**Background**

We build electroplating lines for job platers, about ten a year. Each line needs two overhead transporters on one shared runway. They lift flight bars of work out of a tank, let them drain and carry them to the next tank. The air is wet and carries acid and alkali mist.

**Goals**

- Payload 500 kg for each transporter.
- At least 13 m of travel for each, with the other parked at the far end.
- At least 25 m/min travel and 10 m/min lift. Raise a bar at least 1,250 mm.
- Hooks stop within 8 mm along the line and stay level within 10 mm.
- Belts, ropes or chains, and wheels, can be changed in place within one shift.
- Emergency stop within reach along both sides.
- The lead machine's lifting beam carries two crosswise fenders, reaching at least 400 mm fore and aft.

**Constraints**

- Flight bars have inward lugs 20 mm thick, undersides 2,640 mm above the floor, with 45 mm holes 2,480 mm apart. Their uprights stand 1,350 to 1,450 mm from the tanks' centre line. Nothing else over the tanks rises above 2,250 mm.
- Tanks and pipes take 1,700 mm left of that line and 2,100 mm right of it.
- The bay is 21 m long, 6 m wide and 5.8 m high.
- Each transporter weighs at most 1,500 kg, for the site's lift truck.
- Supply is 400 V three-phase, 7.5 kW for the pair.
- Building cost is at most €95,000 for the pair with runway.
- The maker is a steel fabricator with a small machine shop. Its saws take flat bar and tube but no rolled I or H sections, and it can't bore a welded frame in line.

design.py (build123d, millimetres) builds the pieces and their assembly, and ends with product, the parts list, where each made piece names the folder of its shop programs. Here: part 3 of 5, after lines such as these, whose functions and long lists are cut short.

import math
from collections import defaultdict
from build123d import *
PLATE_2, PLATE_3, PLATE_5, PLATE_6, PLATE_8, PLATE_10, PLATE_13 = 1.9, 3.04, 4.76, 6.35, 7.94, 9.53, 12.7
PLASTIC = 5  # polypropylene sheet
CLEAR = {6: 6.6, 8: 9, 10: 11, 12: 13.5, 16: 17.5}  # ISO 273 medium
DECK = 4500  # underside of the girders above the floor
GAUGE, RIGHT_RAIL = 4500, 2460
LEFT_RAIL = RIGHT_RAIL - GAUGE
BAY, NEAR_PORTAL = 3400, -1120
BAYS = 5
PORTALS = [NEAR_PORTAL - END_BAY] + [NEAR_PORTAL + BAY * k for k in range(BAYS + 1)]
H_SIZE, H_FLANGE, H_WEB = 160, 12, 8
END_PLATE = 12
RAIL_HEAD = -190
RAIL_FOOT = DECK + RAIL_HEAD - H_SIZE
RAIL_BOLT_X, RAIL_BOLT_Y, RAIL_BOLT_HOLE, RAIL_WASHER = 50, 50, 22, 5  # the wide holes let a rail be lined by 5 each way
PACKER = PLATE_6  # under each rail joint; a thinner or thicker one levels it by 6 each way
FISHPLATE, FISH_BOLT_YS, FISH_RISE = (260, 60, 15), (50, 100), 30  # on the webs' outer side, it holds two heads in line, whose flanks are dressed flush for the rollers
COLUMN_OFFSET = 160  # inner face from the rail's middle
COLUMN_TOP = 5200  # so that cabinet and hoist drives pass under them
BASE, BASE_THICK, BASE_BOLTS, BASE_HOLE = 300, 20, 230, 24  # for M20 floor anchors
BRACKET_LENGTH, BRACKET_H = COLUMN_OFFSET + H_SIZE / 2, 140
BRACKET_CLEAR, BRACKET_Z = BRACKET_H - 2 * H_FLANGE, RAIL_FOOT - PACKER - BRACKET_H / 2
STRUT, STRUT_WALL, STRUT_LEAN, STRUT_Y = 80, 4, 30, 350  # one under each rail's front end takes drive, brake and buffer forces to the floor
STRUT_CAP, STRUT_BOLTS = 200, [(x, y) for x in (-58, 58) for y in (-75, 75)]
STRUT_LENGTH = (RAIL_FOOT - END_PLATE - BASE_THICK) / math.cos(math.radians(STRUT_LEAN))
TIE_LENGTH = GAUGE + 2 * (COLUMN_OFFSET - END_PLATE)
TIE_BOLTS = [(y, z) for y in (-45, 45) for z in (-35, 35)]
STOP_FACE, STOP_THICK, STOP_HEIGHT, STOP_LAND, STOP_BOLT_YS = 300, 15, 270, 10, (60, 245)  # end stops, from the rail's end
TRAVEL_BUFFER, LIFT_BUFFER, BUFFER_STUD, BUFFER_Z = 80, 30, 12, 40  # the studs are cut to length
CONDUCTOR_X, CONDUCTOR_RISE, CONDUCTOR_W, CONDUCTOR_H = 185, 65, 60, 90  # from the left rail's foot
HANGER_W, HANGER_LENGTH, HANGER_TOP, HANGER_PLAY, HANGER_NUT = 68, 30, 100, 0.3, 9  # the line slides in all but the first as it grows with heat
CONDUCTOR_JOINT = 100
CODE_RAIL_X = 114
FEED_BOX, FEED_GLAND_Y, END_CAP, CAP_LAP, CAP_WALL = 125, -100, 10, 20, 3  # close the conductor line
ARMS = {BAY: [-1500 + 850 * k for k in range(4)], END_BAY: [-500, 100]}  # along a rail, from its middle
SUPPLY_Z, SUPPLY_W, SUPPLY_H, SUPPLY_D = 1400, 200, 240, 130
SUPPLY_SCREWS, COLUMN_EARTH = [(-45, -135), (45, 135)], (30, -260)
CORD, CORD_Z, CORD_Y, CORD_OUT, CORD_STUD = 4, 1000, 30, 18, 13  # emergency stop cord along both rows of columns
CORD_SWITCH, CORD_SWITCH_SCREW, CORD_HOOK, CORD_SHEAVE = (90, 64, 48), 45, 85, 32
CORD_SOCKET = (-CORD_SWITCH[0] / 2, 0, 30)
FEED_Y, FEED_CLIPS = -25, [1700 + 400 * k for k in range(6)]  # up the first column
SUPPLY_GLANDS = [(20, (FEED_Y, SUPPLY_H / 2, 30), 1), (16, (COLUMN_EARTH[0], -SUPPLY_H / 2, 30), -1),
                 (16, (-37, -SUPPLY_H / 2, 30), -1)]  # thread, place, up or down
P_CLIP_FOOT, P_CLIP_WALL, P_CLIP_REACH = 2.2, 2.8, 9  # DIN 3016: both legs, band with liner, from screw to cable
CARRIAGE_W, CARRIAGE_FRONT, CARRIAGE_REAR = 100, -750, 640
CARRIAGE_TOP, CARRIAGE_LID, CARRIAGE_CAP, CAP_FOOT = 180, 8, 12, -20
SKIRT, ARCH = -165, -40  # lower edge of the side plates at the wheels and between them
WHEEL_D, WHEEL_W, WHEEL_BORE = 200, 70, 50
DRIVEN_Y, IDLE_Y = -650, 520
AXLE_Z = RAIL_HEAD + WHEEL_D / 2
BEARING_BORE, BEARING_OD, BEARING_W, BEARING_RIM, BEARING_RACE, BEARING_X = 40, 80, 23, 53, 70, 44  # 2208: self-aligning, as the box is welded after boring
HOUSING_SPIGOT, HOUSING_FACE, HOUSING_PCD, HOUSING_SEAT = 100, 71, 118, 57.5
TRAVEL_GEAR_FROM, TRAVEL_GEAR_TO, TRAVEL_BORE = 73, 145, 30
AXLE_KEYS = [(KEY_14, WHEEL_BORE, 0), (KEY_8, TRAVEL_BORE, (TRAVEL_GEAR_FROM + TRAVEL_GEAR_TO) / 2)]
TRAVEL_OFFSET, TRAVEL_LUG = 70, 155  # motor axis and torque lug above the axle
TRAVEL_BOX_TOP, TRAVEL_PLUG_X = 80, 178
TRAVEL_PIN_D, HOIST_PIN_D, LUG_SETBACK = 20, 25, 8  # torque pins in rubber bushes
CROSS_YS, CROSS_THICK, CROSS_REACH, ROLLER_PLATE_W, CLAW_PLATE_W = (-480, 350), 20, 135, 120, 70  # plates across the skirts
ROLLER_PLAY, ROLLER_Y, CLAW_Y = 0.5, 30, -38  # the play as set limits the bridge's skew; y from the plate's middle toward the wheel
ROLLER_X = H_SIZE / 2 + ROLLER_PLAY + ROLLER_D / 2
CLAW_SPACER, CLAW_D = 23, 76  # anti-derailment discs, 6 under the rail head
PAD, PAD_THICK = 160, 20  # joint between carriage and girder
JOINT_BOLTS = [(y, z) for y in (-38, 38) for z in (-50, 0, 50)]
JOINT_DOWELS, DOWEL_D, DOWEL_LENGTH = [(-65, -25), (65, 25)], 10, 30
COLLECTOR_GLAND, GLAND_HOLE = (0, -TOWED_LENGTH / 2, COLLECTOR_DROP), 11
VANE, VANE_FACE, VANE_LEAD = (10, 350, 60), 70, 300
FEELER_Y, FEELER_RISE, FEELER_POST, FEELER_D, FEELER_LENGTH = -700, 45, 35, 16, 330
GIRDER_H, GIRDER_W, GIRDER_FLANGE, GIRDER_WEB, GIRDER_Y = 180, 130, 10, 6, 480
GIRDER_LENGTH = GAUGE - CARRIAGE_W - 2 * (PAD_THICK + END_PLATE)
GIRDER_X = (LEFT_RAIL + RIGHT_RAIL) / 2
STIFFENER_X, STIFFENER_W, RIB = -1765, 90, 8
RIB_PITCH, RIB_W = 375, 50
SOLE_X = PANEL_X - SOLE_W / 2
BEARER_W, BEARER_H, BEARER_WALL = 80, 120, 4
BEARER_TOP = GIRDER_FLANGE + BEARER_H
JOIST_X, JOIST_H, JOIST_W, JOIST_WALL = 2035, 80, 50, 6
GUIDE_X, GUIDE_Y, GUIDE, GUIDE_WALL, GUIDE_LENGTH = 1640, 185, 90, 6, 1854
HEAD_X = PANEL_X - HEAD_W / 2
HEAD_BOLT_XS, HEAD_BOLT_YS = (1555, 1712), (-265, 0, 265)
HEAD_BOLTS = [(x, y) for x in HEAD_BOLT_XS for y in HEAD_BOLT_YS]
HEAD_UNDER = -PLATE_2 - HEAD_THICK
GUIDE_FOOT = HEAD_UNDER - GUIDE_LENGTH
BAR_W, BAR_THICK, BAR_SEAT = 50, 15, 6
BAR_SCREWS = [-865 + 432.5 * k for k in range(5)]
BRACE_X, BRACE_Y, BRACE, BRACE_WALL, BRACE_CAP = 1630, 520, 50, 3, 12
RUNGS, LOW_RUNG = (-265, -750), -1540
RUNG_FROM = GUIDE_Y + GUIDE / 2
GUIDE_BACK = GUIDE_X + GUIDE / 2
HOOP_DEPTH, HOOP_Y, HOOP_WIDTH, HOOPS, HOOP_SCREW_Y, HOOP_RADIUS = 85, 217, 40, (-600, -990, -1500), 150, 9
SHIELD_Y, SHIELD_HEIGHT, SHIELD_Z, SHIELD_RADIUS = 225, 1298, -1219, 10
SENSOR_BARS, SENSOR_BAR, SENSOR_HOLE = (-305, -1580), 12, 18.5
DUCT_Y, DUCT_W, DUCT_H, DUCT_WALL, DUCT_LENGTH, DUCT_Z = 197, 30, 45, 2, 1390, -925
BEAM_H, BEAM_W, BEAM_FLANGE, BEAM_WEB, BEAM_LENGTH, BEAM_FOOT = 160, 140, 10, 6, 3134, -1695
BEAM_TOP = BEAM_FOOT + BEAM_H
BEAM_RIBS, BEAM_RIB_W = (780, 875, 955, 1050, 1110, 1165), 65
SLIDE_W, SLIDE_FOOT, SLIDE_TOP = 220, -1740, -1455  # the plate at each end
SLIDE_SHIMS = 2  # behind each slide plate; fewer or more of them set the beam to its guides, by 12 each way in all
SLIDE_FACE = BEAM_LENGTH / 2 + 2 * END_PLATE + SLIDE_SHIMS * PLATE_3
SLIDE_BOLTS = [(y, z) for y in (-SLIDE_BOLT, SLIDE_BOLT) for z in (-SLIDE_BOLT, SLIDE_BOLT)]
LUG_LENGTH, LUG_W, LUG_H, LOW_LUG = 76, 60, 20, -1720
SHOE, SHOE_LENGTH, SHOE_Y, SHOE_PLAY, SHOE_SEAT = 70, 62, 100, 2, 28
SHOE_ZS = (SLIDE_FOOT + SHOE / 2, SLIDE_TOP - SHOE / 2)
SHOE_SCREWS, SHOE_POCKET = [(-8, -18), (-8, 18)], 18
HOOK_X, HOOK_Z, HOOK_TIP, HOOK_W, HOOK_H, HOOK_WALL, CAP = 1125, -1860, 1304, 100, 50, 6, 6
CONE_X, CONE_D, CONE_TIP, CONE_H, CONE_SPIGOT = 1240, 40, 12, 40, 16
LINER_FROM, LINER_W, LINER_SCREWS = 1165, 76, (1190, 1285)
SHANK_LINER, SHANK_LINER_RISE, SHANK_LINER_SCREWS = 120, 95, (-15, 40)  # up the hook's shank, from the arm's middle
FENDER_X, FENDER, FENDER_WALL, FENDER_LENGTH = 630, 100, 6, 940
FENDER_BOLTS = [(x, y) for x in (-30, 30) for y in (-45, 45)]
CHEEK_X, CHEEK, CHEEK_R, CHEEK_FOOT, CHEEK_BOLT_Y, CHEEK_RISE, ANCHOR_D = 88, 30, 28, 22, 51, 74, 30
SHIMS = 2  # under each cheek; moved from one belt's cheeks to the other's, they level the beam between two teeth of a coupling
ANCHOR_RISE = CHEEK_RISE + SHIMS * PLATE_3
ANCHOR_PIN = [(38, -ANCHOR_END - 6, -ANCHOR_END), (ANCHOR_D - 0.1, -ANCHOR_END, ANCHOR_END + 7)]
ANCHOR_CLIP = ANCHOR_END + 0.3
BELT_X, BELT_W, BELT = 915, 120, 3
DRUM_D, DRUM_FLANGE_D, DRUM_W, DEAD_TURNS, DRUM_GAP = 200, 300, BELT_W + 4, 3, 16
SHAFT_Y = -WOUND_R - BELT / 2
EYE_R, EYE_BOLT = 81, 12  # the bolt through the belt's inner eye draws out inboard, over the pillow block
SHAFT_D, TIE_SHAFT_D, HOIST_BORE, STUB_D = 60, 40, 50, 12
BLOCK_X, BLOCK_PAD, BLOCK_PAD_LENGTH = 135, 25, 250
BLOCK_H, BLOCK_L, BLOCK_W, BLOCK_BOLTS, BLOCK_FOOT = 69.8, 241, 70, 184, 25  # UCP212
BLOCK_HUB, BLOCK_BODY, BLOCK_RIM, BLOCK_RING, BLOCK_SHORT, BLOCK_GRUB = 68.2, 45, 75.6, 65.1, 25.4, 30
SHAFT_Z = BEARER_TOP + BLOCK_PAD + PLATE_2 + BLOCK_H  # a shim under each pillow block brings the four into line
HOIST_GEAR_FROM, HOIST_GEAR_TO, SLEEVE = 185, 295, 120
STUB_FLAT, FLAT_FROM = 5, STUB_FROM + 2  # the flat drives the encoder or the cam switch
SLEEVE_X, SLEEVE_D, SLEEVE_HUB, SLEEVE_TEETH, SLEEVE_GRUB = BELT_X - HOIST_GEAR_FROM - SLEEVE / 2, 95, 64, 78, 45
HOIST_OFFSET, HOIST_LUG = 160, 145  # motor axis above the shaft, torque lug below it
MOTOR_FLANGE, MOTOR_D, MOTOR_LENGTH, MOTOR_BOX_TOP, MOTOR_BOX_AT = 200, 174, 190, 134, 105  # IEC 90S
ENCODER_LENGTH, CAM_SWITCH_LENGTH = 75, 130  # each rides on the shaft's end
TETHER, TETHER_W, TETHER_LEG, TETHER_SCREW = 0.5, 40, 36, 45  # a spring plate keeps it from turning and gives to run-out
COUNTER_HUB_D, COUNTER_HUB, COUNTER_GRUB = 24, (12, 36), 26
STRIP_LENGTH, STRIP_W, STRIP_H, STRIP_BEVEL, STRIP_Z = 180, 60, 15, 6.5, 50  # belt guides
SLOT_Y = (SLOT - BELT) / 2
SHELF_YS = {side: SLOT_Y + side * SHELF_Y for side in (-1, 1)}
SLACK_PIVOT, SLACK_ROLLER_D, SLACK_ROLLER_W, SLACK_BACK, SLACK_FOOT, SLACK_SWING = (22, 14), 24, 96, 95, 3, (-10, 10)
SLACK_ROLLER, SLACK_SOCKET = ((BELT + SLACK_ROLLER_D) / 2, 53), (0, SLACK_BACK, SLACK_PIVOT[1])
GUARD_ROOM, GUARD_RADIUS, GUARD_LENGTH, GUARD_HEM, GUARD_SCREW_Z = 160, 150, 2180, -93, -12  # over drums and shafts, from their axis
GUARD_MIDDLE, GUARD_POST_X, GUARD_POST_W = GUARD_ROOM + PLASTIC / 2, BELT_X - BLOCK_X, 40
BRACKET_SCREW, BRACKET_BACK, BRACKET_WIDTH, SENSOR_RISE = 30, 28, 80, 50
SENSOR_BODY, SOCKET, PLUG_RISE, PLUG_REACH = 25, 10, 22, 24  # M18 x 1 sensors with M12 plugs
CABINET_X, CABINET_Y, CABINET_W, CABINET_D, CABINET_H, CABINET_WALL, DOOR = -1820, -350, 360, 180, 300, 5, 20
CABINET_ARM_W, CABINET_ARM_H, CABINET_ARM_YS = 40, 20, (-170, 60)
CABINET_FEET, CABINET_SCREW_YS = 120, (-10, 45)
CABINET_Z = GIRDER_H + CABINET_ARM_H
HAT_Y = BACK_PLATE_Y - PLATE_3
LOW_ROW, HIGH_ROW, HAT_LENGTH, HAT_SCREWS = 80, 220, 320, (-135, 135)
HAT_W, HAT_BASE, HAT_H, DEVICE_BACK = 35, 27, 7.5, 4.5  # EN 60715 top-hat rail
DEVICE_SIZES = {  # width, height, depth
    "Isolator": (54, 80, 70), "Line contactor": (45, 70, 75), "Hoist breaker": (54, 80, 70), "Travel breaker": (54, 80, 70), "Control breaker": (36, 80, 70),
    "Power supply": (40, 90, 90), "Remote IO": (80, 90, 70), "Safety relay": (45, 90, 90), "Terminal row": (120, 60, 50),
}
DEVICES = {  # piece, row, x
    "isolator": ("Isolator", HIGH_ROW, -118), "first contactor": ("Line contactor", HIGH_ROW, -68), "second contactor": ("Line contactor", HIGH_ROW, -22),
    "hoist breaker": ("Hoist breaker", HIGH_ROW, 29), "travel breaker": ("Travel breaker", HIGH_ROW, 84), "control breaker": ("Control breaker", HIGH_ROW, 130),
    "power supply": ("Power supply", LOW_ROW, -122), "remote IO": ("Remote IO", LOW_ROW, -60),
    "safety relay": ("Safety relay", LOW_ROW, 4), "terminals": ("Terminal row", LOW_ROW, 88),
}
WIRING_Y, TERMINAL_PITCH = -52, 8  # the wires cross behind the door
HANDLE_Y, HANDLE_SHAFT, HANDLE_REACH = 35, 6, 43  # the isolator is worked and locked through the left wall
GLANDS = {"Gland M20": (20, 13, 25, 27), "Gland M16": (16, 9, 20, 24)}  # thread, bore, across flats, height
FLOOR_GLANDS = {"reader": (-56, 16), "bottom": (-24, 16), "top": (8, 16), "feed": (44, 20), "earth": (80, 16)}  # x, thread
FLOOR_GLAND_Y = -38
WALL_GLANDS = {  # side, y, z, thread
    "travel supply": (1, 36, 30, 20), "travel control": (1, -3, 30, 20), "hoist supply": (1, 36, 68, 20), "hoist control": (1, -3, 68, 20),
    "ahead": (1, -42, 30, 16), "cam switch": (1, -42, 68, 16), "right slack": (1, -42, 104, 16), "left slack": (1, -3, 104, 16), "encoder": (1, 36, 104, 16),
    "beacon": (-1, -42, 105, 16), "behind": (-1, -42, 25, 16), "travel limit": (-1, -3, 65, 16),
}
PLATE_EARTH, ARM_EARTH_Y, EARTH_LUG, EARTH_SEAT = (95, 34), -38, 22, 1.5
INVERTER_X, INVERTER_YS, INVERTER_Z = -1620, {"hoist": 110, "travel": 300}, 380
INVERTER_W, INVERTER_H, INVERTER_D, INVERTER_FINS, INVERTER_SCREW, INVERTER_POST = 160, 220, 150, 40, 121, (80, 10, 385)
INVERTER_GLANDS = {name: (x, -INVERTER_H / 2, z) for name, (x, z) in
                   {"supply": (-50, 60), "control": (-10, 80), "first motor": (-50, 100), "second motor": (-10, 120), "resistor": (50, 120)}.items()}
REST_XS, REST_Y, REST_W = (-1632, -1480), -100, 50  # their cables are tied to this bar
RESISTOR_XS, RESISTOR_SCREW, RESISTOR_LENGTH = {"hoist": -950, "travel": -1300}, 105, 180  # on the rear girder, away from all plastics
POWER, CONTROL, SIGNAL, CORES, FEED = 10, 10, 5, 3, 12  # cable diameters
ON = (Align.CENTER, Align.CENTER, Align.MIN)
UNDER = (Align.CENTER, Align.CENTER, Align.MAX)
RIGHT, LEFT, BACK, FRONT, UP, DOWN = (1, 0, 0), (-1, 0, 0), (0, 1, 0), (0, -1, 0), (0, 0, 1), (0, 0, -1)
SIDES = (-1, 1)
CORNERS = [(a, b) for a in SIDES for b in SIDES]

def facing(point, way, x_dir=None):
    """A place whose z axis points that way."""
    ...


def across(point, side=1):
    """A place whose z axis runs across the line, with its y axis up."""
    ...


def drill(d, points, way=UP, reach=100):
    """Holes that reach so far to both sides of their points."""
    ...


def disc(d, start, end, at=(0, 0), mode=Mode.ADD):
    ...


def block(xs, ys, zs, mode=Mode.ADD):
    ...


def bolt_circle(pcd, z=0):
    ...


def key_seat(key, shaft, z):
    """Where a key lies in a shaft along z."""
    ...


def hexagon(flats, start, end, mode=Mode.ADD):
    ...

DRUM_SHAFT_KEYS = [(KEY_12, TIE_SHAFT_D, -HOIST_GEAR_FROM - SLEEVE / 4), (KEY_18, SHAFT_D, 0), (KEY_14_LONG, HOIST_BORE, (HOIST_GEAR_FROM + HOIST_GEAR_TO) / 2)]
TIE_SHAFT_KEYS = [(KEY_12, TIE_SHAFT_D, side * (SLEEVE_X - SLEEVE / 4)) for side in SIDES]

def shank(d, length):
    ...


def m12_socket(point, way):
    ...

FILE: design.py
def make_cabinet_door():
    with BuildPart() as door:
        with BuildSketch():
            RectangleRounded(CABINET_W, CABINET_H, 5)
        extrude(amount=DOOR)
        with Locations((0, 0, 4)):
            Box(CABINET_W - 70, CABINET_H - 70, DOOR, align=ON, mode=Mode.SUBTRACT)  # the pane lies deep in its frame
    return door.part


def make_gland(name):
    thread, bore, flats, height = GLANDS[name]
    with BuildPart() as gland:
        disc(flats - 1, 0, height)
        fillet(gland.edges().sort_by(Axis.Z)[-1], 4)
        hexagon(flats, 0, 6)
        hexagon(flats, 8, 17)
        disc(thread, -8, 0)
        Hole(bore / 2)
    return gland.part


def make_top_hat_rail():
    with BuildPart() as rail:
        Box(HAT_LENGTH, HAT_BASE, HAT_H, align=ON)
        with Locations((0, 0, HAT_H)):
            Box(HAT_LENGTH, HAT_W, 1, align=UNDER)
            Box(HAT_LENGTH, HAT_BASE - 2, HAT_H - 1, align=UNDER, mode=Mode.SUBTRACT)
        drill(CLEAR[6], [(x, 0, 0) for x in HAT_SCREWS])
    return rail.part


def make_device(name):
    """A unit that clips on the top-hat rail, with a step for its terminals above and below."""
    width, height, depth = DEVICE_SIZES[name]
    with BuildPart() as device:
        with Locations((0, 0, DEVICE_BACK)):
            Box(width, height, depth - 20, align=ON)
            Box(width, height - 30, depth, align=ON)
        Box(width, HAT_BASE + 3, HAT_H, align=ON, mode=Mode.SUBTRACT)
        with Locations((0, 0, HAT_H)):
            Box(width, HAT_W, 1, align=UNDER, mode=Mode.SUBTRACT)
    return device.part


def make_isolator():
    with BuildPart() as isolator:
        add(make_device("Isolator"))
        with Locations((-DEVICE_SIZES["Isolator"][0] / 2, 0, HAT_Y - HANDLE_Y)):
            Box(20, HANDLE_SHAFT + 0.4, HANDLE_SHAFT + 0.4, mode=Mode.SUBTRACT)
    return isolator.part


def make_inverter():
    with BuildPart() as inverter:
        Box(INVERTER_W, INVERTER_H, INVERTER_D, align=ON)
        fillet(inverter.edges().group_by(Axis.Z)[-1], 8)
        with GridLocations(INVERTER_W / 2 + 12, 0, 2, 1), GridLocations(12, 0, 5, 1):
            Box(8, INVERTER_H, INVERTER_FINS, align=ON, mode=Mode.SUBTRACT)  # leaves upright fins
        Box(28, 2 * INVERTER_SCREW + 22, 4, align=ON)
        with Locations((0, INVERTER_H / 5, INVERTER_D)):
            Box(70, 80, 3, mode=Mode.SUBTRACT)  # keypad
        drill(CLEAR[8], [(0, side * INVERTER_SCREW, 0) for side in SIDES], reach=4)
        drill(20, INVERTER_GLANDS.values(), BACK, GLAND_HOLE)
    return inverter.part


def make_braking_resistor():
    with BuildPart() as resistor:
        Box(2 * RESISTOR_SCREW + 24, 60, 4, align=ON)
        Box(RESISTOR_LENGTH, 60, 30, align=ON)
        with Locations((0, 0, 30)), GridLocations(0, 10, 1, 5):
            Box(RESISTOR_LENGTH, 4, 8, mode=Mode.SUBTRACT)
        drill(CLEAR[6], [(side * RESISTOR_SCREW, 0, 0) for side in SIDES])
    return resistor.part


def make_stop_button():
    with BuildPart() as button:
        disc(40, 20, 39)
        fillet(button.edges().sort_by(Axis.Z)[-1], 8)
        disc(29.5, 0, 11)
        disc(22, -40, 20)
    return button.part


def make_supply_box():
    with BuildPart() as box:
        Box(SUPPLY_W, SUPPLY_H, SUPPLY_D, align=ON)
        fillet(box.edges().filter_by(Axis.Z), 8)
        Box(120, 300, 4, align=ON)
        with Locations(*SUPPLY_SCREWS):
            Hole(CLEAR[6] / 2)
        for thread, point, _ in SUPPLY_GLANDS:
            drill(thread, [point], BACK, GLAND_HOLE)
    return box.part


def make_supply_stop_button():
    with BuildPart() as knob:
        disc(40, 20, 39)
        fillet(knob.edges().sort_by(Axis.Z)[-1], 8)
        disc(29.5, 0, 20)
    return knob.part


def make_cord_switch():
    with BuildPart() as switch:
        Box(*CORD_SWITCH, align=ON)
        fillet(switch.edges().filter_by(Axis.Z), 6)
        Box(30, 2 * CORD_SWITCH_SCREW + 20, 4, align=ON)
        disc(22, CORD_SWITCH[2], CORD_SWITCH[2] + 12)  # reset knob
        with Locations(facing((0, 0, CORD_OUT), RIGHT)):
            Cylinder(7, CORD_HOOK, align=ON)  # pull rod with the cord's tensioner
        m12_socket(CORD_SOCKET, LEFT)
        drill(CLEAR[6], [(0, side * CORD_SWITCH_SCREW, 0) for side in SIDES], reach=4)
    return switch.part


def make_cord_eye():
    with BuildPart() as eye:
        with Locations(facing((0, 0, CORD_OUT), RIGHT)):
            Torus(14, 4)
        disc(20, 0, 6)
        shank(8, CORD_STUD)
    return eye.part


def make_cord_pulley():
    centre = CORD_OUT + CORD_SHEAVE / 2
    with BuildPart() as pulley:
        with BuildSketch(Plane.XZ):
            Rectangle(20, centre, align=(Align.CENTER, Align.MIN))
            with Locations((0, centre)):
                Circle(CORD_SHEAVE / 2 + CORD)
        extrude(amount=7, both=True)
        block((-CORD_SHEAVE, CORD_SHEAVE), (-CORD, CORD), (8, 2 * centre), Mode.SUBTRACT)
        with Locations(facing((0, 0, centre), BACK)):
            Cylinder((CORD_SHEAVE - CORD) / 2, 2 * CORD)  # the sheave turns in its fork
        shank(8, CORD_STUD)
    return pulley.part


# ---------------------------------------------------------------- where each copy goes, what joins it, and in which order

PLACES, BODIES = defaultdict(list), defaultdict(list, runway=[])
JOINS, ORDER, JOINTS, COUPLES, STOPS, DRIVES, TOOLS, CARRIES, CABLES, BENDS = ([] for _ in range(10))
HERE, FLIP, HALF_TURN = Location(), Rot(180, 0, 0), Rot(0, 0, 180)


def point_of(place, point):
    return (place * Pos(point)).position


def way_of(place, way=UP):
    return point_of(place, way) - place.position


def listed(vector):
    return [round(value, 4) + 0 for value in vector]


def join(these, those, kind):
    JOINS.extend([a, b, kind] for a in these for b in those)

class Group:
    """Pieces that are put together on their own, in a frame of their own."""

    def __init__(self, name, frame, body):
        self.name, self.frame, self.body, self.steps = name, frame, body, []

    def copy(self, piece, place, body=None):
        PLACES[piece].append(self.frame * place)
        name = f"{piece}-{len(PLACES[piece])}"
        BODIES[body or self.body].append(name)
        return name

    def step(self, names, way=UP, travel=250, path=None):
        if path:
            self.steps.append({"put": names, "path": [listed(way_of(self.frame, move)) for move in path]})
        elif self.steps:
            self.steps.append({"put": names, "from": listed(way_of(self.frame, way)), "travel": travel})
        else:
            self.steps.append({"put": names})

    def put(self, piece, *places, way=UP, travel=250, path=None, body=None, **joins):
        names = [self.copy(piece, place, body) for place in places]
        self.step(names, way, travel, path)
        for kind, others in joins.items():
            join(names, others, kind)
        return names

    def screw(self, piece, points, way=UP, travel=40, body=None):
        """Fasteners that go in along their axis; way is the side of their heads."""
        return self.put(piece, *[facing(point, way) for point in points], way=way, travel=travel, body=body)

    def screw_by_web(self, piece, points, way, web_y=0, last=None):
        """The same between the flanges of a beam: each is brought in from its own side of the web."""
        for point in points:
            aside = (0, math.copysign(100, Vector(point).Y - web_y), 0)
            self.put(piece, facing(point, way), path=[Vector(way) * 100, aside, last or aside])

    def unit(self, parts, way=UP, travel=250):
        """The parts of one bought unit: (piece, place) or (piece, place, body)."""
        names = [self.copy(*part) for part in parts]
        self.step(names, way, travel)
        return names

    def group(self, name, place=HERE, body=None):
        return Group(f"{self.name} {name}", self.frame * place, body or self.body)

    def fit(self, group, way=UP, travel=250, path=None):
        ORDER.append({"group": group.name, "steps": group.steps})
        self.step([f"@{group.name}"], way, travel, path)

    def i_section(self, pieces, place, depth, flange):
        """Three flats, fillet welded; place is on the section's middle line."""
        rise, way = (depth - flange) / 2, way_of(place)
        lower = self.put(pieces[0], place * Pos(0, 0, -rise))
        web = self.put(pieces[1], place, way=way, weld=lower)
        return lower + web + self.put(pieces[2], place * Pos(0, 0, rise), way=way, weld=web)

    def buffer(self, kind, point, way):
        return self.unit([(f"{kind} buffer plate", facing(point, way)), (f"{kind} buffer", facing(point, way))], way, 40)[1]

    def sensor(self, piece, place, wall):
        """An M18 sensor, set in a wall by two nuts; it looks along z, and its cable leaves along x."""
        way = way_of(place)
        self.put(piece, place, way=-way, travel=30)
        self.put("Sensor nut", place * Pos(0, 0, wall), way=way, travel=20)
        self.put("Sensor nut", place * FLIP, way=-way, travel=40)
        self.put("Sensor plug", place * Pos(0, 0, -SENSOR_BODY) * FLIP, way=-way, travel=15)

    def earth_point(self, place):
        """A ring lug under a screw of its own, on bare metal; its wire leaves along x."""
        self.put("Earth lug", place, way=way_of(place), travel=30)
        self.put("Earth screw", place * Pos(0, 0, EARTH_SEAT), way=way_of(place), travel=30)

    def clip_cable(self, d, *places):
        """P-clips with their screws; the cable lies toward x and runs along y."""
        way = way_of(places[0])
        self.put(f"P-clip {d}", *places, way=way, travel=30)
        self.screw("Screw M6x10", [point_of(place, (0, 0, P_CLIP_FOOT)) for place in places], way)

    def hinge(self, name, point, axis, **words):
        JOINTS.append({"name": name, "type": "hinge", "on": self.body, "moves": name, "at": listed(point_of(self.frame, point)), "axis": list(axis), **words})

    def cable(self, d, *corners, finish="black rubber"):
        """Straight runs between the corners, bent round them on four diameters."""
        points = [point_of(self.frame, corner) for corner in corners]
        ways = [(b - a).normalized() for a, b in zip(points, points[1:])]
        through = [(points[0], ways[0])]
        for corner, a, b in zip(points[1:], ways, ways[1:]):
            setback = 4 * d * math.tan(math.radians(a.get_angle(b)) / 2)
            through += [(corner - a * setback, a), (corner + b * setback, b)]
        through.append((points[-1], ways[-1]))
        CABLES.append({"d": d, "finish": finish, "through": [[self.body, listed(point), listed(way)] for point, way in through]})


RAILS = {"left": (LEFT_RAIL, 1), "right": (RIGHT_RAIL, -1)}  # x, and the sign of the way inward
HANDS = {"left": -1, "right": 1}
LOOKS = {"left": "rear", "right": "front"}  # where the distance sensor on each carriage looks
COLUMN_X = COLUMN_OFFSET + H_SIZE / 2


def erect_portal(line, number, y):
    for hand, (x, inward) in RAILS.items():
        column = line.group(f"{hand} column {number}", Pos(x, y, 0) * Rot(0, 0, 90 + 90 * inward))
        shaft = column.i_section(("Column inner flange", "Column web", "Column outer flange"), facing((COLUMN_X, 0, BASE_THICK), RIGHT, UP), H_SIZE, H_FLANGE)
        column.put("Base plate", Pos(COLUMN_X, 0, 0), way=DOWN, weld=shaft)
        bracket = column.group("bracket")
        flats = bracket.i_section(("Bracket foot", "Bracket web", "Bracket seat"), Pos(-H_SIZE / 2, 0, BRACKET_Z), BRACKET_H, H_FLANGE)
        join(flats, shaft[:1], "weld")
        for side in SIDES:
            way, web = (0, side, 0), side * H_WEB / 2
            bracket.put("Bracket stiffener", facing((0, web, BRACKET_Z), way, RIGHT), way=way, weld=flats)
            column.put("Column stiffener", *[facing((COLUMN_X, web, BRACKET_Z + k * (BRACKET_H - H_FLANGE) / 2), way, RIGHT) for k in SIDES], way=way, weld=shaft)
        column.fit(bracket, LEFT)
        line.fit(column)
        line.put("Rail packer", Pos(x, y, RAIL_FOOT - PACKER))
    tie = line.group(f"tie beam {number}", Pos(GIRDER_X, y, COLUMN_TOP - H_SIZE / 2))
    flats = tie.i_section(("Tie flange", "Tie web", "Tie flange"), HERE, H_SIZE, H_FLANGE)
    for side in SIDES:
        tie.put("Tie end plate", across((side * TIE_LENGTH / 2, 0, 0), side), way=(side, 0, 0), weld=flats)
    line.fit(tie)
    for side in SIDES:
        line.screw_by_web("Bolt M12x25", [point_of(tie.frame, (side * TIE_LENGTH / 2, *bolt)) for bolt in TIE_BOLTS], (-side, 0, 0), y)


def named(piece, bay):
    return piece if bay == BAY else f"End {piece.lower()}"


def lay_bay(line, number, start, end):
    """One length of each rail; gives the rails' heads."""
    heads, y, bay = {}, (start + end) / 2, end - start
    head = "Last rail head" if end == PORTALS[-1] else named("Rail head", bay)
    for hand, (x, inward) in RAILS.items():
        rail = line.group(f"{hand} rail {number}", Pos(x, y, RAIL_FOOT))
        flats = rail.i_section((named("Rail foot", bay), named("Rail web", bay), head), Pos(0, 0, H_SIZE / 2) * Rot(0, 0, 90), H_SIZE, H_FLANGE)
        rail.put("Rail stiffener", *[across((inward * H_WEB / 2, side * (bay / 2 - 14), H_SIZE / 2), inward) for side in SIDES], way=(inward, 0, 0), weld=flats)
        if hand == "left":
            rail.put("Conductor arm", *[Pos(0, arm, 0) for arm in ARMS[bay]], way=DOWN, weld=flats[:1])
            for vane in (vane for vane in VANE_YS if start < vane < end):
                rail.put("Limit vane", Pos(-VANE_FACE, vane - y, H_FLANGE), way=LEFT, weld=flats[:1])
        line.fit(rail)
        for a, b in CORNERS:
            for piece, z in (("Rail washer", H_FLANGE), ("Screw M12x40", H_FLANGE + RAIL_WASHER)):
                line.put(piece, rail.frame * Pos(a * RAIL_BOLT_X, b * (bay / 2 - RAIL_BOLT_Y), z), path=[(0, 0, 45), (0, -b * 60, 0), (a * 250, 0, 0)])
        if start != PORTALS[0]:
            z = RAIL_FOOT + H_SIZE / 2 + FISH_RISE
            line.put("Fishplate", across((x - inward * H_WEB / 2, start, z), -inward), path=[(-inward * 100, 0, 0), (0, 0, 250), (0, 400, 0)])
            line.screw("Bolt M12x25", [(x + inward * H_WEB / 2, start + side * bolt, z) for side in SIDES for bolt in FISH_BOLT_YS], (inward, 0, 0), 250)
        heads[hand] = flats[2]
    return heads


def brace_line(line):
    for hand, (x, inward) in RAILS.items():
        strut = line.group(f"{hand} strut", Pos(x, PORTALS[0] + STRUT_Y, RAIL_FOOT - END_PLATE))
        leaning = Rot(STRUT_LEAN, 0, 0) * Pos(0, 0, -STRUT_LENGTH)
        tube = strut.put("Strut", leaning)
        strut.put("Strut cap", HERE, weld=tube)
        strut.put("Base plate", Pos(leaning.position) * Pos(0, 0, -BASE_THICK), way=DOWN, weld=tube)
        line.fit(strut, (inward, 0, 0), 400)
        line.screw("Bolt M12x25", [point_of(strut.frame, (*bolt, 0)) for bolt in STRUT_BOLTS], DOWN)


def hang_conductor(line):
    """The code rail stands on the arms; the conductor line hangs under them, fixed at its fed end only."""
    x, z, last = LEFT_RAIL + CONDUCTOR_X, RAIL_FOOT + CONDUCTOR_RISE, None
    for number, (start, end) in enumerate(zip(PORTALS, PORTALS[1:]), 1):
        y, bay = (start + end) / 2, end - start
        line.put(named("Code rail", bay), Pos(LEFT_RAIL + CODE_RAIL_X, y, z))
        line.screw("Screw M6x12", [(LEFT_RAIL + CODE_RAIL_X, y + arm, z - PLATE_5) for arm in ARMS[bay]], DOWN)
        length = line.group(f"conductor {number}", Pos(x, y, z))
        housing, places = length.put(named("Conductor line", bay), HERE), [Pos(0, arm, 0) for arm in ARMS[bay]]
        if last:
            line.put("Conductor joint", Pos(x, start, z), way=BACK, travel=CONDUCTOR_JOINT, clamp=last + housing)
        else:
            length.put("Conductor anchor", places.pop(0), way=BACK, travel=bay, clamp=housing)
        length.put("Conductor hanger", *places, way=BACK, travel=bay)
        line.fit(length, path=[(0, CONDUCTOR_JOINT, 0), (150, 0, 0)])
        line.screw("Screw M6x12", [(x, y + arm, z + HANGER_TOP + PLATE_5) for arm in ARMS[bay]])
        last = housing


def close_line(line):
    """The end stops; gives a buffer of each end."""
    buffers = {}
    for end, y, turn in (("front", PORTALS[0], HERE), ("rear", PORTALS[-1], HALF_TURN)):
        for hand, (x, _) in RAILS.items():
            stop = line.group(f"{end} {hand} end stop", Pos(x, y, DECK + RAIL_HEAD) * turn)
            foot = stop.put("End stop foot", HERE)
            face = stop.put("Tall end stop face" if LOOKS[hand] == end else "End stop face", Pos(0, STOP_FACE, H_FLANGE), weld=foot)
            stop.put("End stop gusset", across((PLATE_13 / 2, STOP_FACE - STOP_THICK, H_FLANGE), -1), weld=foot + face)
            buffers[end] = stop.buffer("Travel", (0, STOP_FACE, BUFFER_Z - RAIL_HEAD), BACK)
            line.fit(stop)
            line.screw("Bolt M12x25", [point_of(stop.frame, (side * RAIL_BOLT_X, bolt, H_FLANGE)) for bolt in STOP_BOLT_YS for side in SIDES])
    return buffers


def feed_line(line):
    """The supply box on the first column, with its cables to the conductor line and to the steelwork."""
    x, y = LEFT_RAIL - COLUMN_OFFSET, PORTALS[0]
    box, conductor = across((x, y, SUPPLY_Z)), Pos(LEFT_RAIL + CONDUCTOR_X, 0, RAIL_FOOT + CONDUCTOR_RISE)
    line.put("Conductor feed box", conductor * Pos(0, y, 0), way=FRONT, clamp=["End conductor line-1"])
    line.put("Conductor end cap", conductor * Pos(0, PORTALS[-1], 0) * HALF_TURN, way=BACK, clamp=[f"Conductor line-{BAYS}"])
    entry = point_of(conductor, (0, y + FEED_GLAND_Y, -CAP_WALL))
    line.screw("Gland M20", [entry], DOWN)
    line.unit([("Supply box", box), ("Supply stop button", box * Pos(0, 50, SUPPLY_D))], RIGHT)
    line.screw("Screw M6x12", [point_of(box, (*screw, 4)) for screw in SUPPLY_SCREWS], RIGHT)
    leads = []
    for thread, point, side in SUPPLY_GLANDS:
        line.screw(f"Gland M{thread}", [point_of(box, point)], (0, 0, side))
        leads.append([point_of(box, point) + (0, 0, side * z) for z in (-GLAND_HOLE, 50)])
    line.clip_cable(FEED, *[across((x, y + FEED_Y - FEED / 2 - P_CLIP_REACH, z)) for z in FEED_CLIPS])
    earth = box * Pos(*COLUMN_EARTH, 0) * Rot(0, 0, 90)
    line.earth_point(earth)
    x, below = x + P_CLIP_WALL + FEED / 2, RAIL_FOOT - H_SIZE / 2
    line.cable(FEED, *leads[0], (x, y + FEED_Y, FEED_CLIPS[0] - 40), (x, y + FEED_Y, FEED_CLIPS[-1] + 40), (x, entry.Y, below - 220), (x, entry.Y, below),
               (entry.X, entry.Y, below), entry + (0, 0, GLAND_HOLE))
    line.cable(SIGNAL, *leads[1], *[point_of(earth, (EARTH_LUG + run, 0, CORES)) for run in (20, 0)], finish="green plastic")
    line.cable(SIGNAL, leads[2][0], string_cord(line))


def string_cord(line):
    """From its switch on the first column down the left side, round the far end and back up the right; gives the end of the switch's cable."""
    left, right = ([across((x - inward * COLUMN_OFFSET, y, CORD_Z), inward) * Pos(CORD_Y, 0, 0) for y in PORTALS] for x, inward in RAILS.values())
    switch, plug = left[0], left[0] * facing(CORD_SOCKET, LEFT, BACK)
    line.put("Cord switch", switch, way=RIGHT)
    line.screw("Screw M6x12", [point_of(switch, (0, side * CORD_SWITCH_SCREW, 4)) for side in SIDES], RIGHT)
    line.put("Sensor plug", plug, way=FRONT, travel=20)
    for places in (left[1:], right):
        line.put("Cord eye", *places[:-1], way=way_of(places[0]), travel=30)
        line.put("Cord pulley", places[-1], way=way_of(places[0]), travel=30)
    line.cable(CORD, point_of(switch, (CORD_HOOK, 0, CORD_OUT)), point_of(left[-1], (CORD_SHEAVE / 2, 0, CORD_OUT)),
               point_of(right[-1], (-CORD_SHEAVE / 2, 0, CORD_OUT)), point_of(right[0], (0, 0, CORD_OUT + 8)), finish="red plastic")
    return point_of(plug, (PLUG_REACH, 0, PLUG_RISE))


def weld_bridge(machine):
    bridge = machine.group("bridge frame")
    girders, lower, webs, upper = [], [], [], []
    rise = (GIRDER_H - GIRDER_FLANGE) / 2
    for name, side, turn in (("front girder", -1, HERE), ("rear girder", 1, FLIP)):
        girder = machine.group(name, Pos(GIRDER_X, side * GIRDER_Y, GIRDER_H / 2))
        lower += girder.put("Girder lower flange", Pos(0, 0, -rise) * turn)
        webs += girder.put("Girder web", HERE, weld=lower[-1:])
        upper += girder.put("Girder upper flange", Pos(0, 0, rise) * turn, weld=webs[-1:])
        for end in SIDES:
            girder.put("Girder end plate", across((end * GIRDER_LENGTH / 2, 0, 0), end), way=(end, 0, 0), weld=[lower[-1], webs[-1], upper[-1]])
        girders.append(girder)
    bridge.fit(girders[0])
    bridge.put("Seam rib", HERE, way=BACK, weld=lower)
    bridge.put("Panel rib", *[Pos(side * k * RIB_PITCH, 0, 0) for side in SIDES for k in (1, 2, 3)], way=BACK, weld=lower)
    middle = BEARER_TOP - BEARER_H / 2
    for side in SIDES:
        sole = bridge.put("Guide sole", Rot(0, 0, 90 - 90 * side) * Pos(SOLE_X, 0, 0), way=BACK, weld=lower)
        outer = bridge.put("Guide bearer", Rot(0, 0, 90 - 90 * side) * Pos(GUIDE_X, 0, middle), way=BACK, weld=webs + sole)
        if side < 0:
            bridge.put("Inverter post", *[Pos(INVERTER_X, y, BEARER_TOP) * Rot(0, 0, 90) for y in INVERTER_YS.values()], weld=outer)
            bridge.put("Cable rest", Pos(REST_XS[0], REST_Y, BEARER_TOP), weld=outer)
        xs = [side * (BELT_X + k * BLOCK_X) for k in SIDES]
        bearers = bridge.put("Bearer", *[Pos(x, 0, middle) for x in xs], way=BACK, weld=webs + lower)
        for x, bearer in zip(xs, bearers):
            bridge.put("Bearing pad", Pos(x, SHAFT_Y, BEARER_TOP), weld=[bearer])
        bridge.put("Belt guide shelf", *[Pos(side * BELT_X, y, STRIP_Z) for y in SHELF_YS.values()], weld=bearers)
        bridge.put("Guard post", *[Pos(xs[0], SHAFT_Y + k * (GUARD_ROOM - RIB / 2), BEARER_TOP) for k in SIDES], weld=bearers[:1])
        bridge.put("Hoist torque pin", across((side * BELT_X, SHAFT_Y, SHAFT_Z - HOIST_LUG), side), way=(side, 0, 0), weld=bearers[1:])
    bridge.put("Deck joist", across((JOIST_X, 0, BEARER_TOP - JOIST_H / 2), -1), way=BACK, weld=webs)
    bridge.fit(girders[1], BACK)
    bridge.put("Girder stiffener", Pos(STIFFENER_X, -GIRDER_Y - (GIRDER_W - RIB) / 2, GIRDER_H / 2), way=FRONT, weld=[lower[0], upper[0]])
    bridge.put("Cabinet arm", *[Pos(CABINET_X + side * CABINET_FEET, CABINET_Y, CABINET_Z) for side in SIDES], weld=upper[:1])
    machine.fit(bridge)


def fit_wheel(carriage, name, y, inward, piece):
    """A wheel on its axle, between two bearings; gives the tread, the axle and its frame."""
    axle = facing((0, y, AXLE_Z), (inward, 0, 0), UP)
    centre, tread = carriage.unit([("Wheel centre", axle, name), ("Wheel tread", axle, name)], DOWN)
    keyed = Group(f"{name} axle", carriage.frame * axle, name)
    shaft = keyed.put(piece, HERE)
    keyed.put("Key 14x56", key_seat(*AXLE_KEYS[0]), way=RIGHT, travel=20)
    carriage.fit(keyed, (-inward, 0, 0))
    carriage.put("Circlip 50", axle * Pos(0, 0, WHEEL_W / 2), way=(inward, 0, 0), travel=130, body=name, snap=shaft)
    for side in SIDES:
        seat = across((0, y, AXLE_Z), side)
        rings = carriage.unit([("Axle bearing outer ring", seat * Pos(0, 0, BEARING_X)), ("Axle bearing inner ring", seat * Pos(0, 0, BEARING_X), name)], (side, 0, 0), 120)
        join(rings[1:], shaft, "press")
        carriage.put("Bearing housing", seat, way=(side, 0, 0), travel=120)
        carriage.screw("Screw M8x16", [(side * HOUSING_SEAT, y + p.X, AXLE_Z + p.Y) for p in bolt_circle(HOUSING_PCD)], (side, 0, 0))
    carriage.hinge(name, (0, y, AXLE_Z), LEFT)
    return tread, shaft, axle


def fit_roller(carriage, name, x, y):
    seat = Pos(x, y, SKIRT - CROSS_THICK) * (HERE if y > 0 else HALF_TURN)
    carriage.unit([("Guide roller stud", seat), ("Guide roller", seat, name)], DOWN, 60)
    carriage.screw("Washer M20", [(x, y, SKIRT)])
    carriage.screw("Guide roller nut", [(x, y, SKIRT + 3)])
    carriage.hinge(name, (x, y, RAIL_HEAD - H_FLANGE / 2), UP)


def fit_claw(carriage, x, y):
    z = SKIRT - CROSS_THICK
    carriage.screw("Washer M12", [(x, y, SKIRT)])
    carriage.screw("Bolt M12x80", [(x, y, SKIRT + 2.5)], travel=90)
    for piece, drop in (("Claw spacer", 0), ("Claw disc", CLAW_SPACER), ("Lock nut M12", CLAW_SPACER + PLATE_10)):
        carriage.screw(piece, [(x, y, z - drop)], DOWN, 80)


def fit_carriage(machine, hand, rail_head):
    """Gives its front cap, its rear buffer, and the case and output of its drive."""
    x, inward = RAILS[hand]
    carriage, within = machine.group(f"{hand} carriage", Pos(x, 0, 0)), (inward, 0, 0)
    half, side_x = CARRIAGE_W / 2, inward * (CARRIAGE_W - PLATE_8) / 2
    outer = carriage.put("Carriage outer plate", across((-side_x - PLATE_8 / 2, 0, 0)))
    webs = carriage.put("Carriage diaphragm", *[Pos(0, side * GIRDER_Y, 25) for side in SIDES], way=within, weld=outer)
    inner = carriage.put("Carriage inner plate", across((side_x - PLATE_8 / 2, 0, 0)), way=within, weld=webs)
    cap = carriage.put("Carriage front cap", Pos(0, CARRIAGE_FRONT + CARRIAGE_CAP / 2, CAP_FOOT), way=FRONT, weld=inner + outer)
    tail = carriage.put("Carriage rear cap", Pos(0, CARRIAGE_REAR - CARRIAGE_CAP / 2, CAP_FOOT), way=BACK, weld=inner + outer)
    lid = carriage.put(f"{hand.title()} carriage lid", Pos(0, 0, CARRIAGE_TOP), weld=inner + outer + cap + tail)
    crosses = [Pos(0, y, SKIRT - CROSS_THICK / 2) * turn for y, turn in zip(CROSS_YS, (FLIP, HERE))]
    carriage.put("Roller plate" if hand == "left" else "Claw plate", *crosses, way=DOWN, weld=inner + outer)
    joints = [across((inward * (half + PAD_THICK), side * GIRDER_Y, GIRDER_H / 2), -inward) for side in SIDES]
    pads = carriage.put("Joint pad", *joints, way=within, weld=inner)  # tacked on while bolted and dowelled to the bridge
    carriage.put("Deck ledge", facing((inward * half, 0, BEARER_TOP), DOWN, (0, inward, 0)), way=within, weld=inner)
    carriage.put("Travel torque pin", across((0, DRIVEN_Y, AXLE_Z + TRAVEL_LUG), inward), way=within, weld=inner)
    if hand == "left":
        carriage.put("Feeler post", Pos(0, FEELER_Y, CARRIAGE_TOP), weld=lid)
    else:
        carriage.put("Sensor target", Pos(0, CARRIAGE_REAR - CARRIAGE_CAP, CARRIAGE_TOP), weld=lid)
    for joint, pad in zip(joints, pads):
        carriage.put("Dowel", *[joint * Pos(*dowel, -END_PLATE) for dowel in JOINT_DOWELS], way=within, travel=40, press=[pad])
    wheel = f"{machine.name} {hand} driven wheel"
    tread, shaft, axle = fit_wheel(carriage, wheel, DRIVEN_Y, inward, "Drive axle")
    COUPLES.append({"follows": wheel, "drive": f"{machine.name} travel", "ratio": 360 / (math.pi * WHEEL_D), "friction": True, "between": [tread, rail_head]})
    fit_wheel(carriage, f"{machine.name} {hand} idle wheel", IDLE_Y, inward, "Idle axle")
    for number, cross in enumerate(crosses, 1):
        fit_claw(carriage, -inward * ROLLER_X, point_of(cross, (0, CLAW_Y if hand == "left" else 0, 0)).Y)
        if hand == "left":
            for which, side in zip(("outer", "inner"), SIDES):
                fit_roller(carriage, f"{machine.name} {which} roller {number}", side * ROLLER_X, point_of(cross, (0, ROLLER_Y, 0)).Y)
    buffer = carriage.buffer("Travel", (0, CARRIAGE_REAR, BUFFER_Z), BACK)
    machine.fit(carriage, (-inward, 0, 0))
    shift = Pos(x, 0, 0)
    for joint in joints:
        machine.screw_by_web("Bolt M16x30", [point_of(shift * joint, (*bolt, -END_PLATE)) for bolt in JOINT_BOLTS], within, joint.position.Y, (0, 0, -400))

    axle, case = shift * axle, across((x, DRIVEN_Y, AXLE_Z), inward)
    motor = case * Pos(0, TRAVEL_OFFSET, 0)
    machine.put("Key 8x50", axle * key_seat(*AXLE_KEYS[1]), travel=20, body=wheel)
    drive = machine.unit([("Travel gearbox", case), ("Travel gear output", axle, wheel), ("Travel motor", motor), ("Travel brake", motor), ("Travel motor cowl", motor),
                          ("Travel torque bush", case * Pos(0, TRAVEL_LUG, TRAVEL_GEAR_FROM + 1 + LUG_SETBACK))], within, 100)
    machine.put("Circlip 30", axle * Pos(0, 0, TRAVEL_GEAR_TO) * Rot(0, 0, -90), path=[(8 * inward, 0, 0), (0, 0, -100)], body=wheel, snap=shaft)
    machine.put("Travel motor plug", facing(point_of(motor, (0, TRAVEL_BOX_TOP, TRAVEL_PLUG_X)), UP, BACK), travel=30)
    return cap[0], buffer, drive[:2]


def fit_hoist(machine):
    """Two drums on one line of shafts; gives the wound belts, and the case and output of one drive."""
    turning = f"{machine.name} drums"
    hoist = machine.group("hoist", Pos(0, SHAFT_Y, SHAFT_Z), turning)
    middle = facing((0, 0, 0), RIGHT, UP)
    hoist.put("Tie shaft", middle)
    hoist.put("Key 12x50", *[middle * key_seat(*key) for key in TIE_SHAFT_KEYS], travel=20)
    turns, shafts = [], {}
    for hand, side in HANDS.items():
        winder = hoist.group(f"{hand} winder", facing((side * BELT_X, 0, 0), (side, 0, 0), UP))
        drum = winder.group("drum")
        core = drum.put("Drum hub", HERE)
        first = drum.put("Drum flange", Pos(0, 0, DRUM_W / 2), weld=core)
        drum.put("Drum flange", FLIP * Pos(0, 0, DRUM_W / 2), way=DOWN, weld=core + drum.put("Drum shell", HERE, way=DOWN, weld=first))
        shafts[side] = winder.put("Drum shaft", HERE)
        winder.put("Key 18x200", key_seat(*DRUM_SHAFT_KEYS[1]), way=RIGHT, travel=20)
        winder.fit(drum, UP, 450)
        for end in SIDES:
            seat = facing((0, 0, end * BLOCK_X), (0, 0, end), (0, -end, 0))
            winder.unit([("Pillow block", seat, machine.body), ("Pillow block inner ring", seat * Rot(0, 0, -90))], (0, 0, end))
        winder.screw("Set screw M10x12", [(SHAFT_D / 2 + 12, 0, end * (BLOCK_X + BLOCK_GRUB)) for end in SIDES], RIGHT)
        winder.put("Key 12x50", key_seat(*DRUM_SHAFT_KEYS[0]), way=RIGHT, travel=20)
        winder.put("Key 14x90", key_seat(*DRUM_SHAFT_KEYS[2]), way=RIGHT, travel=20)
        coupling = facing((side * SLEEVE_X, 0, 0), (side, 0, 0), UP)
        hoist.unit([("Coupling hub", coupling), ("Coupling sleeve", coupling)], (side, 0, 0))
        hoist.fit(winder, (side, 0, 0))
        hoist.screw("Set screw M10x12", [(side * SLEEVE_X + end * SLEEVE_GRUB, 0, -TIE_SHAFT_D / 2 - 12) for end in SIDES], DOWN)
    machine.put("Block shim", *[Pos(a * BELT_X + b * BLOCK_X, SHAFT_Y, BEARER_TOP + BLOCK_PAD) for a, b in CORNERS])
    machine.fit(hoist, UP, 400)
    feet = [(side * BELT_X + a * BLOCK_X, SHAFT_Y + b * BLOCK_BOLTS / 2, SHAFT_Z - BLOCK_H + BLOCK_FOOT) for side in SIDES for a in SIDES for b in SIDES]
    machine.screw("Washer M16", feet)
    machine.screw("Bolt M16x50", [(x, y, z + 3) for x, y, z in feet], travel=60)
    for side, counter in ((-1, "Encoder"), (1, "Cam switch")):
        at, outward = (side * BELT_X, SHAFT_Y, SHAFT_Z), (side, 0, 0)
        case, shaft = across(at, side), facing(at, outward, UP)
        face = case * Pos(0, 0, HOIST_GEAR_TO - 1)
        motor = face * Pos(0, HOIST_OFFSET, 0) * Rot(0, 0, 90 * side)
        drive = machine.unit([("Hoist gearbox", case), ("Hoist gear output", shaft, turning), ("Hoist motor", motor), ("Hoist brake", motor), ("Hoist motor cowl", motor),
                              ("Hoist torque bush", case * Pos(0, -HOIST_LUG, HOIST_GEAR_FROM + 1 + LUG_SETBACK))], outward, 150)
        machine.put("Circlip 50", shaft * Pos(0, 0, HOIST_GEAR_TO), way=outward, travel=40, body=turning, snap=shafts[side])
        machine.unit([(counter, face), (f"{counter} tether", face), (f"{counter} hub", face, turning)], outward, 50)
        machine.screw("Set screw M4x6", [point_of(face, (0, STUB_FLAT + 6, COUNTER_GRUB))], body=turning)
        machine.screw("Screw M6x10", [point_of(face, (k * TETHER_SCREW, 0, TETHER)) for k in SIDES], outward, 20)
        machine.put("Sensor plug", facing(point_of(face, (0, 0, ENCODER_LENGTH if side < 0 else CAM_SWITCH_LENGTH)), outward, FRONT), way=outward, travel=20)
        machine.put("Hoist motor plug", facing(point_of(motor, (0, MOTOR_BOX_TOP, MOTOR_BOX_AT)), FRONT, DOWN), way=FRONT, travel=30)
        turns.append(machine.copy("Belt turns", shaft, turning))  # last, as at a change of belt
        machine.steps.append({"put": turns[-1:], "in_place": "wound"})
        machine.screw("Screw M12x160", [point_of(shaft, (EYE_R, 0, -DRUM_W / 2 - PLATE_8))], (-side, 0, 0), 170, turning)
        machine.screw("Lock nut M12", [point_of(shaft, (EYE_R, 0, DRUM_W / 2 + PLATE_8))], outward, 25, turning)
    machine.hinge(turning, (0, SHAFT_Y, SHAFT_Z), RIGHT)
    return turns, drive[:2]


def weld_guide(machine, hand):
    """Gives the frame, and its upper and lower buffer."""
    guide = machine.group(f"{hand} guide", Rot(0, 0, 90 - 90 * HANDS[hand]))
    head = guide.put("Guide head", Pos(HEAD_X, 0, -PLATE_2))
    seats = [Pos(GUIDE_X, 0, GUIDE_FOOT + GUIDE_LENGTH / 2) * turn * Pos(0, GUIDE_Y, 0) for turn in (HERE, HALF_TURN)]
    posts = guide.put("Guide post", *seats, way=DOWN, weld=head)
    guide.put("Guide foot", Pos(GUIDE_X, 0, GUIDE_FOOT - PLATE_13), way=DOWN, weld=posts)
    for turn, post in zip((HERE, HALF_TURN), posts):
        wing = Pos(BRACE_X, 0, 0) * turn
        way = way_of(wing, BACK)
        rungs = guide.put("Rung", *[wing * Pos(0, RUNG_FROM, z) for z in RUNGS], way=way, weld=[post])
        rungs = rungs + guide.put("Low rung", wing * Pos(0, RUNG_FROM, LOW_RUNG), way=way, weld=[post])
        guide.put("Brace cap", wing * Pos(0, BRACE_Y, 0), weld=guide.put("Brace post", wing * Pos(0, BRACE_Y, LOW_RUNG), way=way, weld=rungs))
    guide.put("Sensor bar", *[across((GUIDE_BACK, 0, z)) for z in SENSOR_BARS], way=RIGHT, weld=posts)
    guide.put("Shield hoop", *[across((GUIDE_BACK, 0, z)) for z in HOOPS], way=RIGHT, weld=posts)
    for seat in seats:
        guide.put("Guide bar", seat * Pos(0, -GUIDE / 2, 0), way=LEFT)
        guide.screw("Bar screw", [point_of(seat, (0, -GUIDE / 2 - BAR_SEAT, z)) for z in BAR_SCREWS], way_of(seat, FRONT))
    buffers = guide.buffer("Lift", (GUIDE_X, 0, HEAD_UNDER), DOWN), guide.buffer("Lift", (GUIDE_X, 0, GUIDE_FOOT), UP)
    if hand == "left":
        guide.put("Cable duct", facing((GUIDE_BACK + SENSOR_BAR, DUCT_Y, DUCT_Z), RIGHT, UP), path=[(10, -30, 0), (0, 0, -1700)])
        guide.screw("Panel screw", [(GUIDE_BACK + SENSOR_BAR + DUCT_WALL, DUCT_Y, z) for z in SENSOR_BARS], RIGHT, 60)
        for z in SENSOR_BARS:
            guide.sensor("Limit sensor", facing((GUIDE_BACK + SENSOR_BAR, 0, z), LEFT, BACK), SENSOR_BAR)
    guide.put("Shield", across((GUIDE_BACK, 0, SHIELD_Z)), way=RIGHT)
    guide.screw("Panel screw", [(GUIDE_BACK + HOOP_DEPTH + PLASTIC, side * HOOP_SCREW_Y, z) for side in SIDES for z in HOOPS], RIGHT)
    guide.put("Head shim", *[Pos(x, 0, -PLATE_2) * turn for x, turn in zip(HEAD_BOLT_XS, (HERE, HALF_TURN))])
    return guide, buffers


def hang_guide(machine, guide, side):
    machine.fit(guide, path=[(0, 0, -20), (400, 0, 0) if side > 0 else (0, 0, -400)])  # the right one slides over the beam's shoes
    for piece, z in (("Washer M16", GIRDER_FLANGE), ("Bolt M16x30", GIRDER_FLANGE + 3)):
        machine.screw(piece, [(side * x, y, z) for x, y in HEAD_BOLTS], travel=500)
    machine.screw("Screw M12x25", [(side * BRACE_X, k * BRACE_Y, GIRDER_FLANGE) for k in SIDES])

def weld_beam(machine, dark_bars):
    """Gives the beam, its lower flange, an upper and a lower stop lug, and the hooks' liners."""
    beam = machine.group("lifting beam", body=f"{machine.name} beam")
    middle = BEAM_FOOT + BEAM_H / 2
    flats = beam.i_section(("Beam lower flange", "Beam web", "Beam upper flange"), Pos(0, 0, middle), BEAM_H, BEAM_FLANGE)
    for face in SIDES:
        beam.put("Beam rib", *[Pos(side * x, face * (BEAM_WEB + BEAM_RIB_W) / 2, middle) for side in SIDES for x in BEAM_RIBS], way=(0, face, 0), weld=flats)
    seat, liners = HOOK_Z + HOOK_H / 2, []
    for end, outward in ((HALF_TURN, LEFT), (HERE, RIGHT)):
        beam.put("Beam end plate", end * across((BEAM_LENGTH / 2, 0, middle)), way=outward, weld=flats)
        upright = beam.put("Hook shank", end * Pos(HOOK_X, 0, HOOK_Z), way=DOWN, weld=flats[:1])
        beam.put("Hook gusset", end * facing((HOOK_X - HOOK_H / 2, PLATE_13 / 2, BEAM_FOOT), FRONT, RIGHT), way=DOWN, weld=flats[:1] + upright)
        arm = beam.put("Hook arm", end * Pos(HOOK_X, 0, HOOK_Z), way=DOWN, weld=upright)
        beam.put("Hook cap", end * across((HOOK_TIP, 0, HOOK_Z)), way=DOWN, weld=arm)
        beam.put("Hook cone", end * Pos(CONE_X, 0, seat), travel=30, weld=arm)
    if dark_bars:
        for hand, side in HANDS.items():
            bar = beam.group(f"{hand} dark bar", Pos(side * FENDER_X, 0, BEAM_TOP + FENDER / 2))
            tube = bar.put("Dark bar", HERE)
            for way in (FRONT, BACK):
                bar.put("Dark bar cap", facing(Vector(way) * FENDER_LENGTH / 2, way, RIGHT), way=way, weld=tube)
            beam.fit(bar)
            beam.screw_by_web("Bolt M6x16", [(side * FENDER_X + x, y, BEAM_TOP - BEAM_FLANGE) for x, y in FENDER_BOLTS], DOWN)
    for (hand, side), end in zip(HANDS.items(), (HALF_TURN, HERE)):
        liners += beam.put("Hook liner", end * Pos(CONE_X, 0, seat), travel=60)
        beam.screw("Liner screw", [(side * x, 0, seat + PLASTIC) for x in LINER_SCREWS], travel=25)
        back = end * across((HOOK_X + HOOK_H / 2, 0, HOOK_Z + SHANK_LINER_RISE))
        beam.put("Shank liner", back, way=FRONT)
        beam.screw("Liner screw", [point_of(back, (0, z, PLASTIC)) for z in SHANK_LINER_SCREWS], (side, 0, 0), 25)
        for layer in range(SLIDE_SHIMS):
            beam.put("Slide shim", end * facing((BEAM_LENGTH / 2 + END_PLATE + layer * PLATE_3, 0, middle), RIGHT, DOWN))
        slide = beam.group(f"{hand} slide", end)
        plate = slide.put("Slide plate", across((SLIDE_FACE - END_PLATE, 0, SLIDE_FOOT)))
        lugs = slide.put("Stop lug", *[Pos(SLIDE_FACE, 0, z) for z in (SLIDE_TOP - LUG_H, LOW_LUG)], way=RIGHT, weld=plate)
        shoes = [across((SLIDE_FACE, 0, z)) * turn * Pos(SHOE_Y, 0, 0) for z in SHOE_ZS for turn in (HERE, HALF_TURN)]
        slide.put("Guide shoe", *shoes, way=RIGHT)
        for piece, seat_z in (("Washer M8", SHOE_SEAT), ("Screw M8x40", SHOE_SEAT + 1.6)):
            slide.screw(piece, [point_of(shoe, (*screw, seat_z)) for shoe in shoes for screw in SHOE_SCREWS], RIGHT, 90)
        beam.fit(slide, (side, 0, 0))
        beam.screw_by_web("Screw M12x35", [(side * BEAM_LENGTH / 2, y, middle + z) for y, z in SLIDE_BOLTS], (-side, 0, 0))
        xs = [side * BELT_X + k * CHEEK_X for k in SIDES]
        for layer in range(SHIMS):
            beam.put("Anchor shim", *[Pos(x, 0, BEAM_TOP + layer * PLATE_3) for x in xs])
        beam.put("Anchor cheek", *[across((x, 0, BEAM_TOP + ANCHOR_RISE)) for x in xs])
        beam.screw("Bolt M12x60", [(x, k * CHEEK_BOLT_Y, BEAM_TOP + SHIMS * PLATE_3 + CHEEK_FOOT) for x in xs for k in SIDES], travel=70)
        beam.screw_by_web("Lock nut M12", [(x, k * CHEEK_BOLT_Y, BEAM_TOP - BEAM_FLANGE) for x in xs for k in SIDES], DOWN)
    return beam, flats[0], lugs, liners


def hang_belts(machine, beam):
    belts = []
    for hand, side in HANDS.items():
        x, z = side * BELT_X, BEAM_TOP + ANCHOR_RISE
        belts.append(machine.copy("Belt", Pos(x, 0, z), beam))
        machine.steps.append({"put": belts[-1:], "in_place": "threaded"})
        pin = across((x, 0, z), -side)
        anchor = machine.put("Anchor pin", pin, way=(side, 0, 0), body=beam)
        machine.put("Circlip 30", pin * Pos(0, 0, ANCHOR_CLIP), way=(-side, 0, 0), travel=20, body=beam, snap=anchor)
        machine.screw("Set screw M10x12", [(x + k * CHEEK_X, 0, z + ANCHOR_PIN[1][0] / 2 + 12) for k in SIDES], body=beam)
        machine.put("Belt guide", Pos(x, SLOT_Y, STRIP_Z), way=BACK, travel=300)
        seat, arm = Pos(x, 0, STRIP_Z + STRIP_H), f"{machine.name} {hand} slack lever"
        switch, lever = machine.unit([("Slack switch", seat), ("Slack lever", seat, arm)], BACK)
        machine.screw("Long panel screw", [point_of(seat, (k * BRACKET_SCREW, SHELF_YS[1], SLACK_FOOT)) for k in SIDES], travel=200)
        machine.put("Sensor plug", seat * facing(SLACK_SOCKET, BACK, (side, 0, 0)), way=BACK, travel=20)
        machine.hinge(arm, point_of(seat, (0, *SLACK_PIVOT)), RIGHT, range=SLACK_SWING, holds_by="load")
        BENDS.append([belts[-1], lever])
    machine.put("Hoist guard", Pos(0, SHAFT_Y, SHAFT_Z) * Rot(0, 0, 90), travel=400)
    for side in SIDES:
        machine.screw("Panel screw", [(k * GUARD_POST_X, SHAFT_Y + side * (GUARD_ROOM + PLASTIC), SHAFT_Z + GUARD_SCREW_Z) for k in SIDES], (0, side, 0))
    return belts


CABINET = Pos(CABINET_X, CABINET_Y, CABINET_Z)
BRIDGE_EARTH = CABINET * facing((CABINET_FEET, ARM_EARTH_Y, -CABINET_ARM_H), DOWN, BACK)


def gland_place(name):
    if name in FLOOR_GLANDS:
        return facing((FLOOR_GLANDS[name][0], FLOOR_GLAND_Y, 0), DOWN)
    side, y, z, _ = WALL_GLANDS[name]
    return across((side * CABINET_W / 2, y, z), side)


def inverter_place(axis):
    return across((INVERTER_X, INVERTER_YS[axis], INVERTER_Z))


def leads(device):
    """From each of its terminals in turn into the free room behind the door."""
    piece, row, x = DEVICES[device]
    width, _, depth = DEVICE_SIZES[piece]
    for step in range(TERMINAL_PITCH, width, TERMINAL_PITCH):
        for z in (row + TERMINAL_PITCH, row, row - TERMINAL_PITCH):
            yield [(x - width / 2 + step, y, z) for y in (HAT_Y - DEVICE_BACK - depth, WIRING_Y)]


CABLE_ENDS = {  # the devices on which each cable's cores end
    "feed": ("isolator", "safety relay", "remote IO", "terminals"),  # phases, stop channels, bus, earth
    "hoist supply": ("hoist breaker", "terminals"), "travel supply": ("travel breaker", "terminals"),  # phases, earth
    "hoist control": ("safety relay", "remote IO", "terminals"),  # safe torque off and resistor cut-out, bus and lift limits, other limit inputs
    "travel control": ("safety relay", "remote IO", "terminals"),
    "cam switch": ("safety relay",), "travel limit": ("safety relay",),
    "encoder": ("remote IO",), "reader": ("remote IO",), "beacon": ("remote IO",), "top": ("remote IO",), "bottom": ("remote IO",),
    **{name: ("terminals",) for name in ("left slack", "right slack", "ahead", "behind", "earth")},
}
WIRING = [
    ("isolator", "first contactor"), ("first contactor", "second contactor"), ("second contactor", "hoist breaker"), ("second contactor", "travel breaker"),
    ("isolator", "control breaker"), ("control breaker", "power supply"),
    ("power supply", "remote IO"), ("power supply", "safety relay"), ("power supply", "terminals"),
    ("safety relay", "first contactor"), ("safety relay", "second contactor"), ("safety relay", "remote IO"), ("terminals", "remote IO"),
]
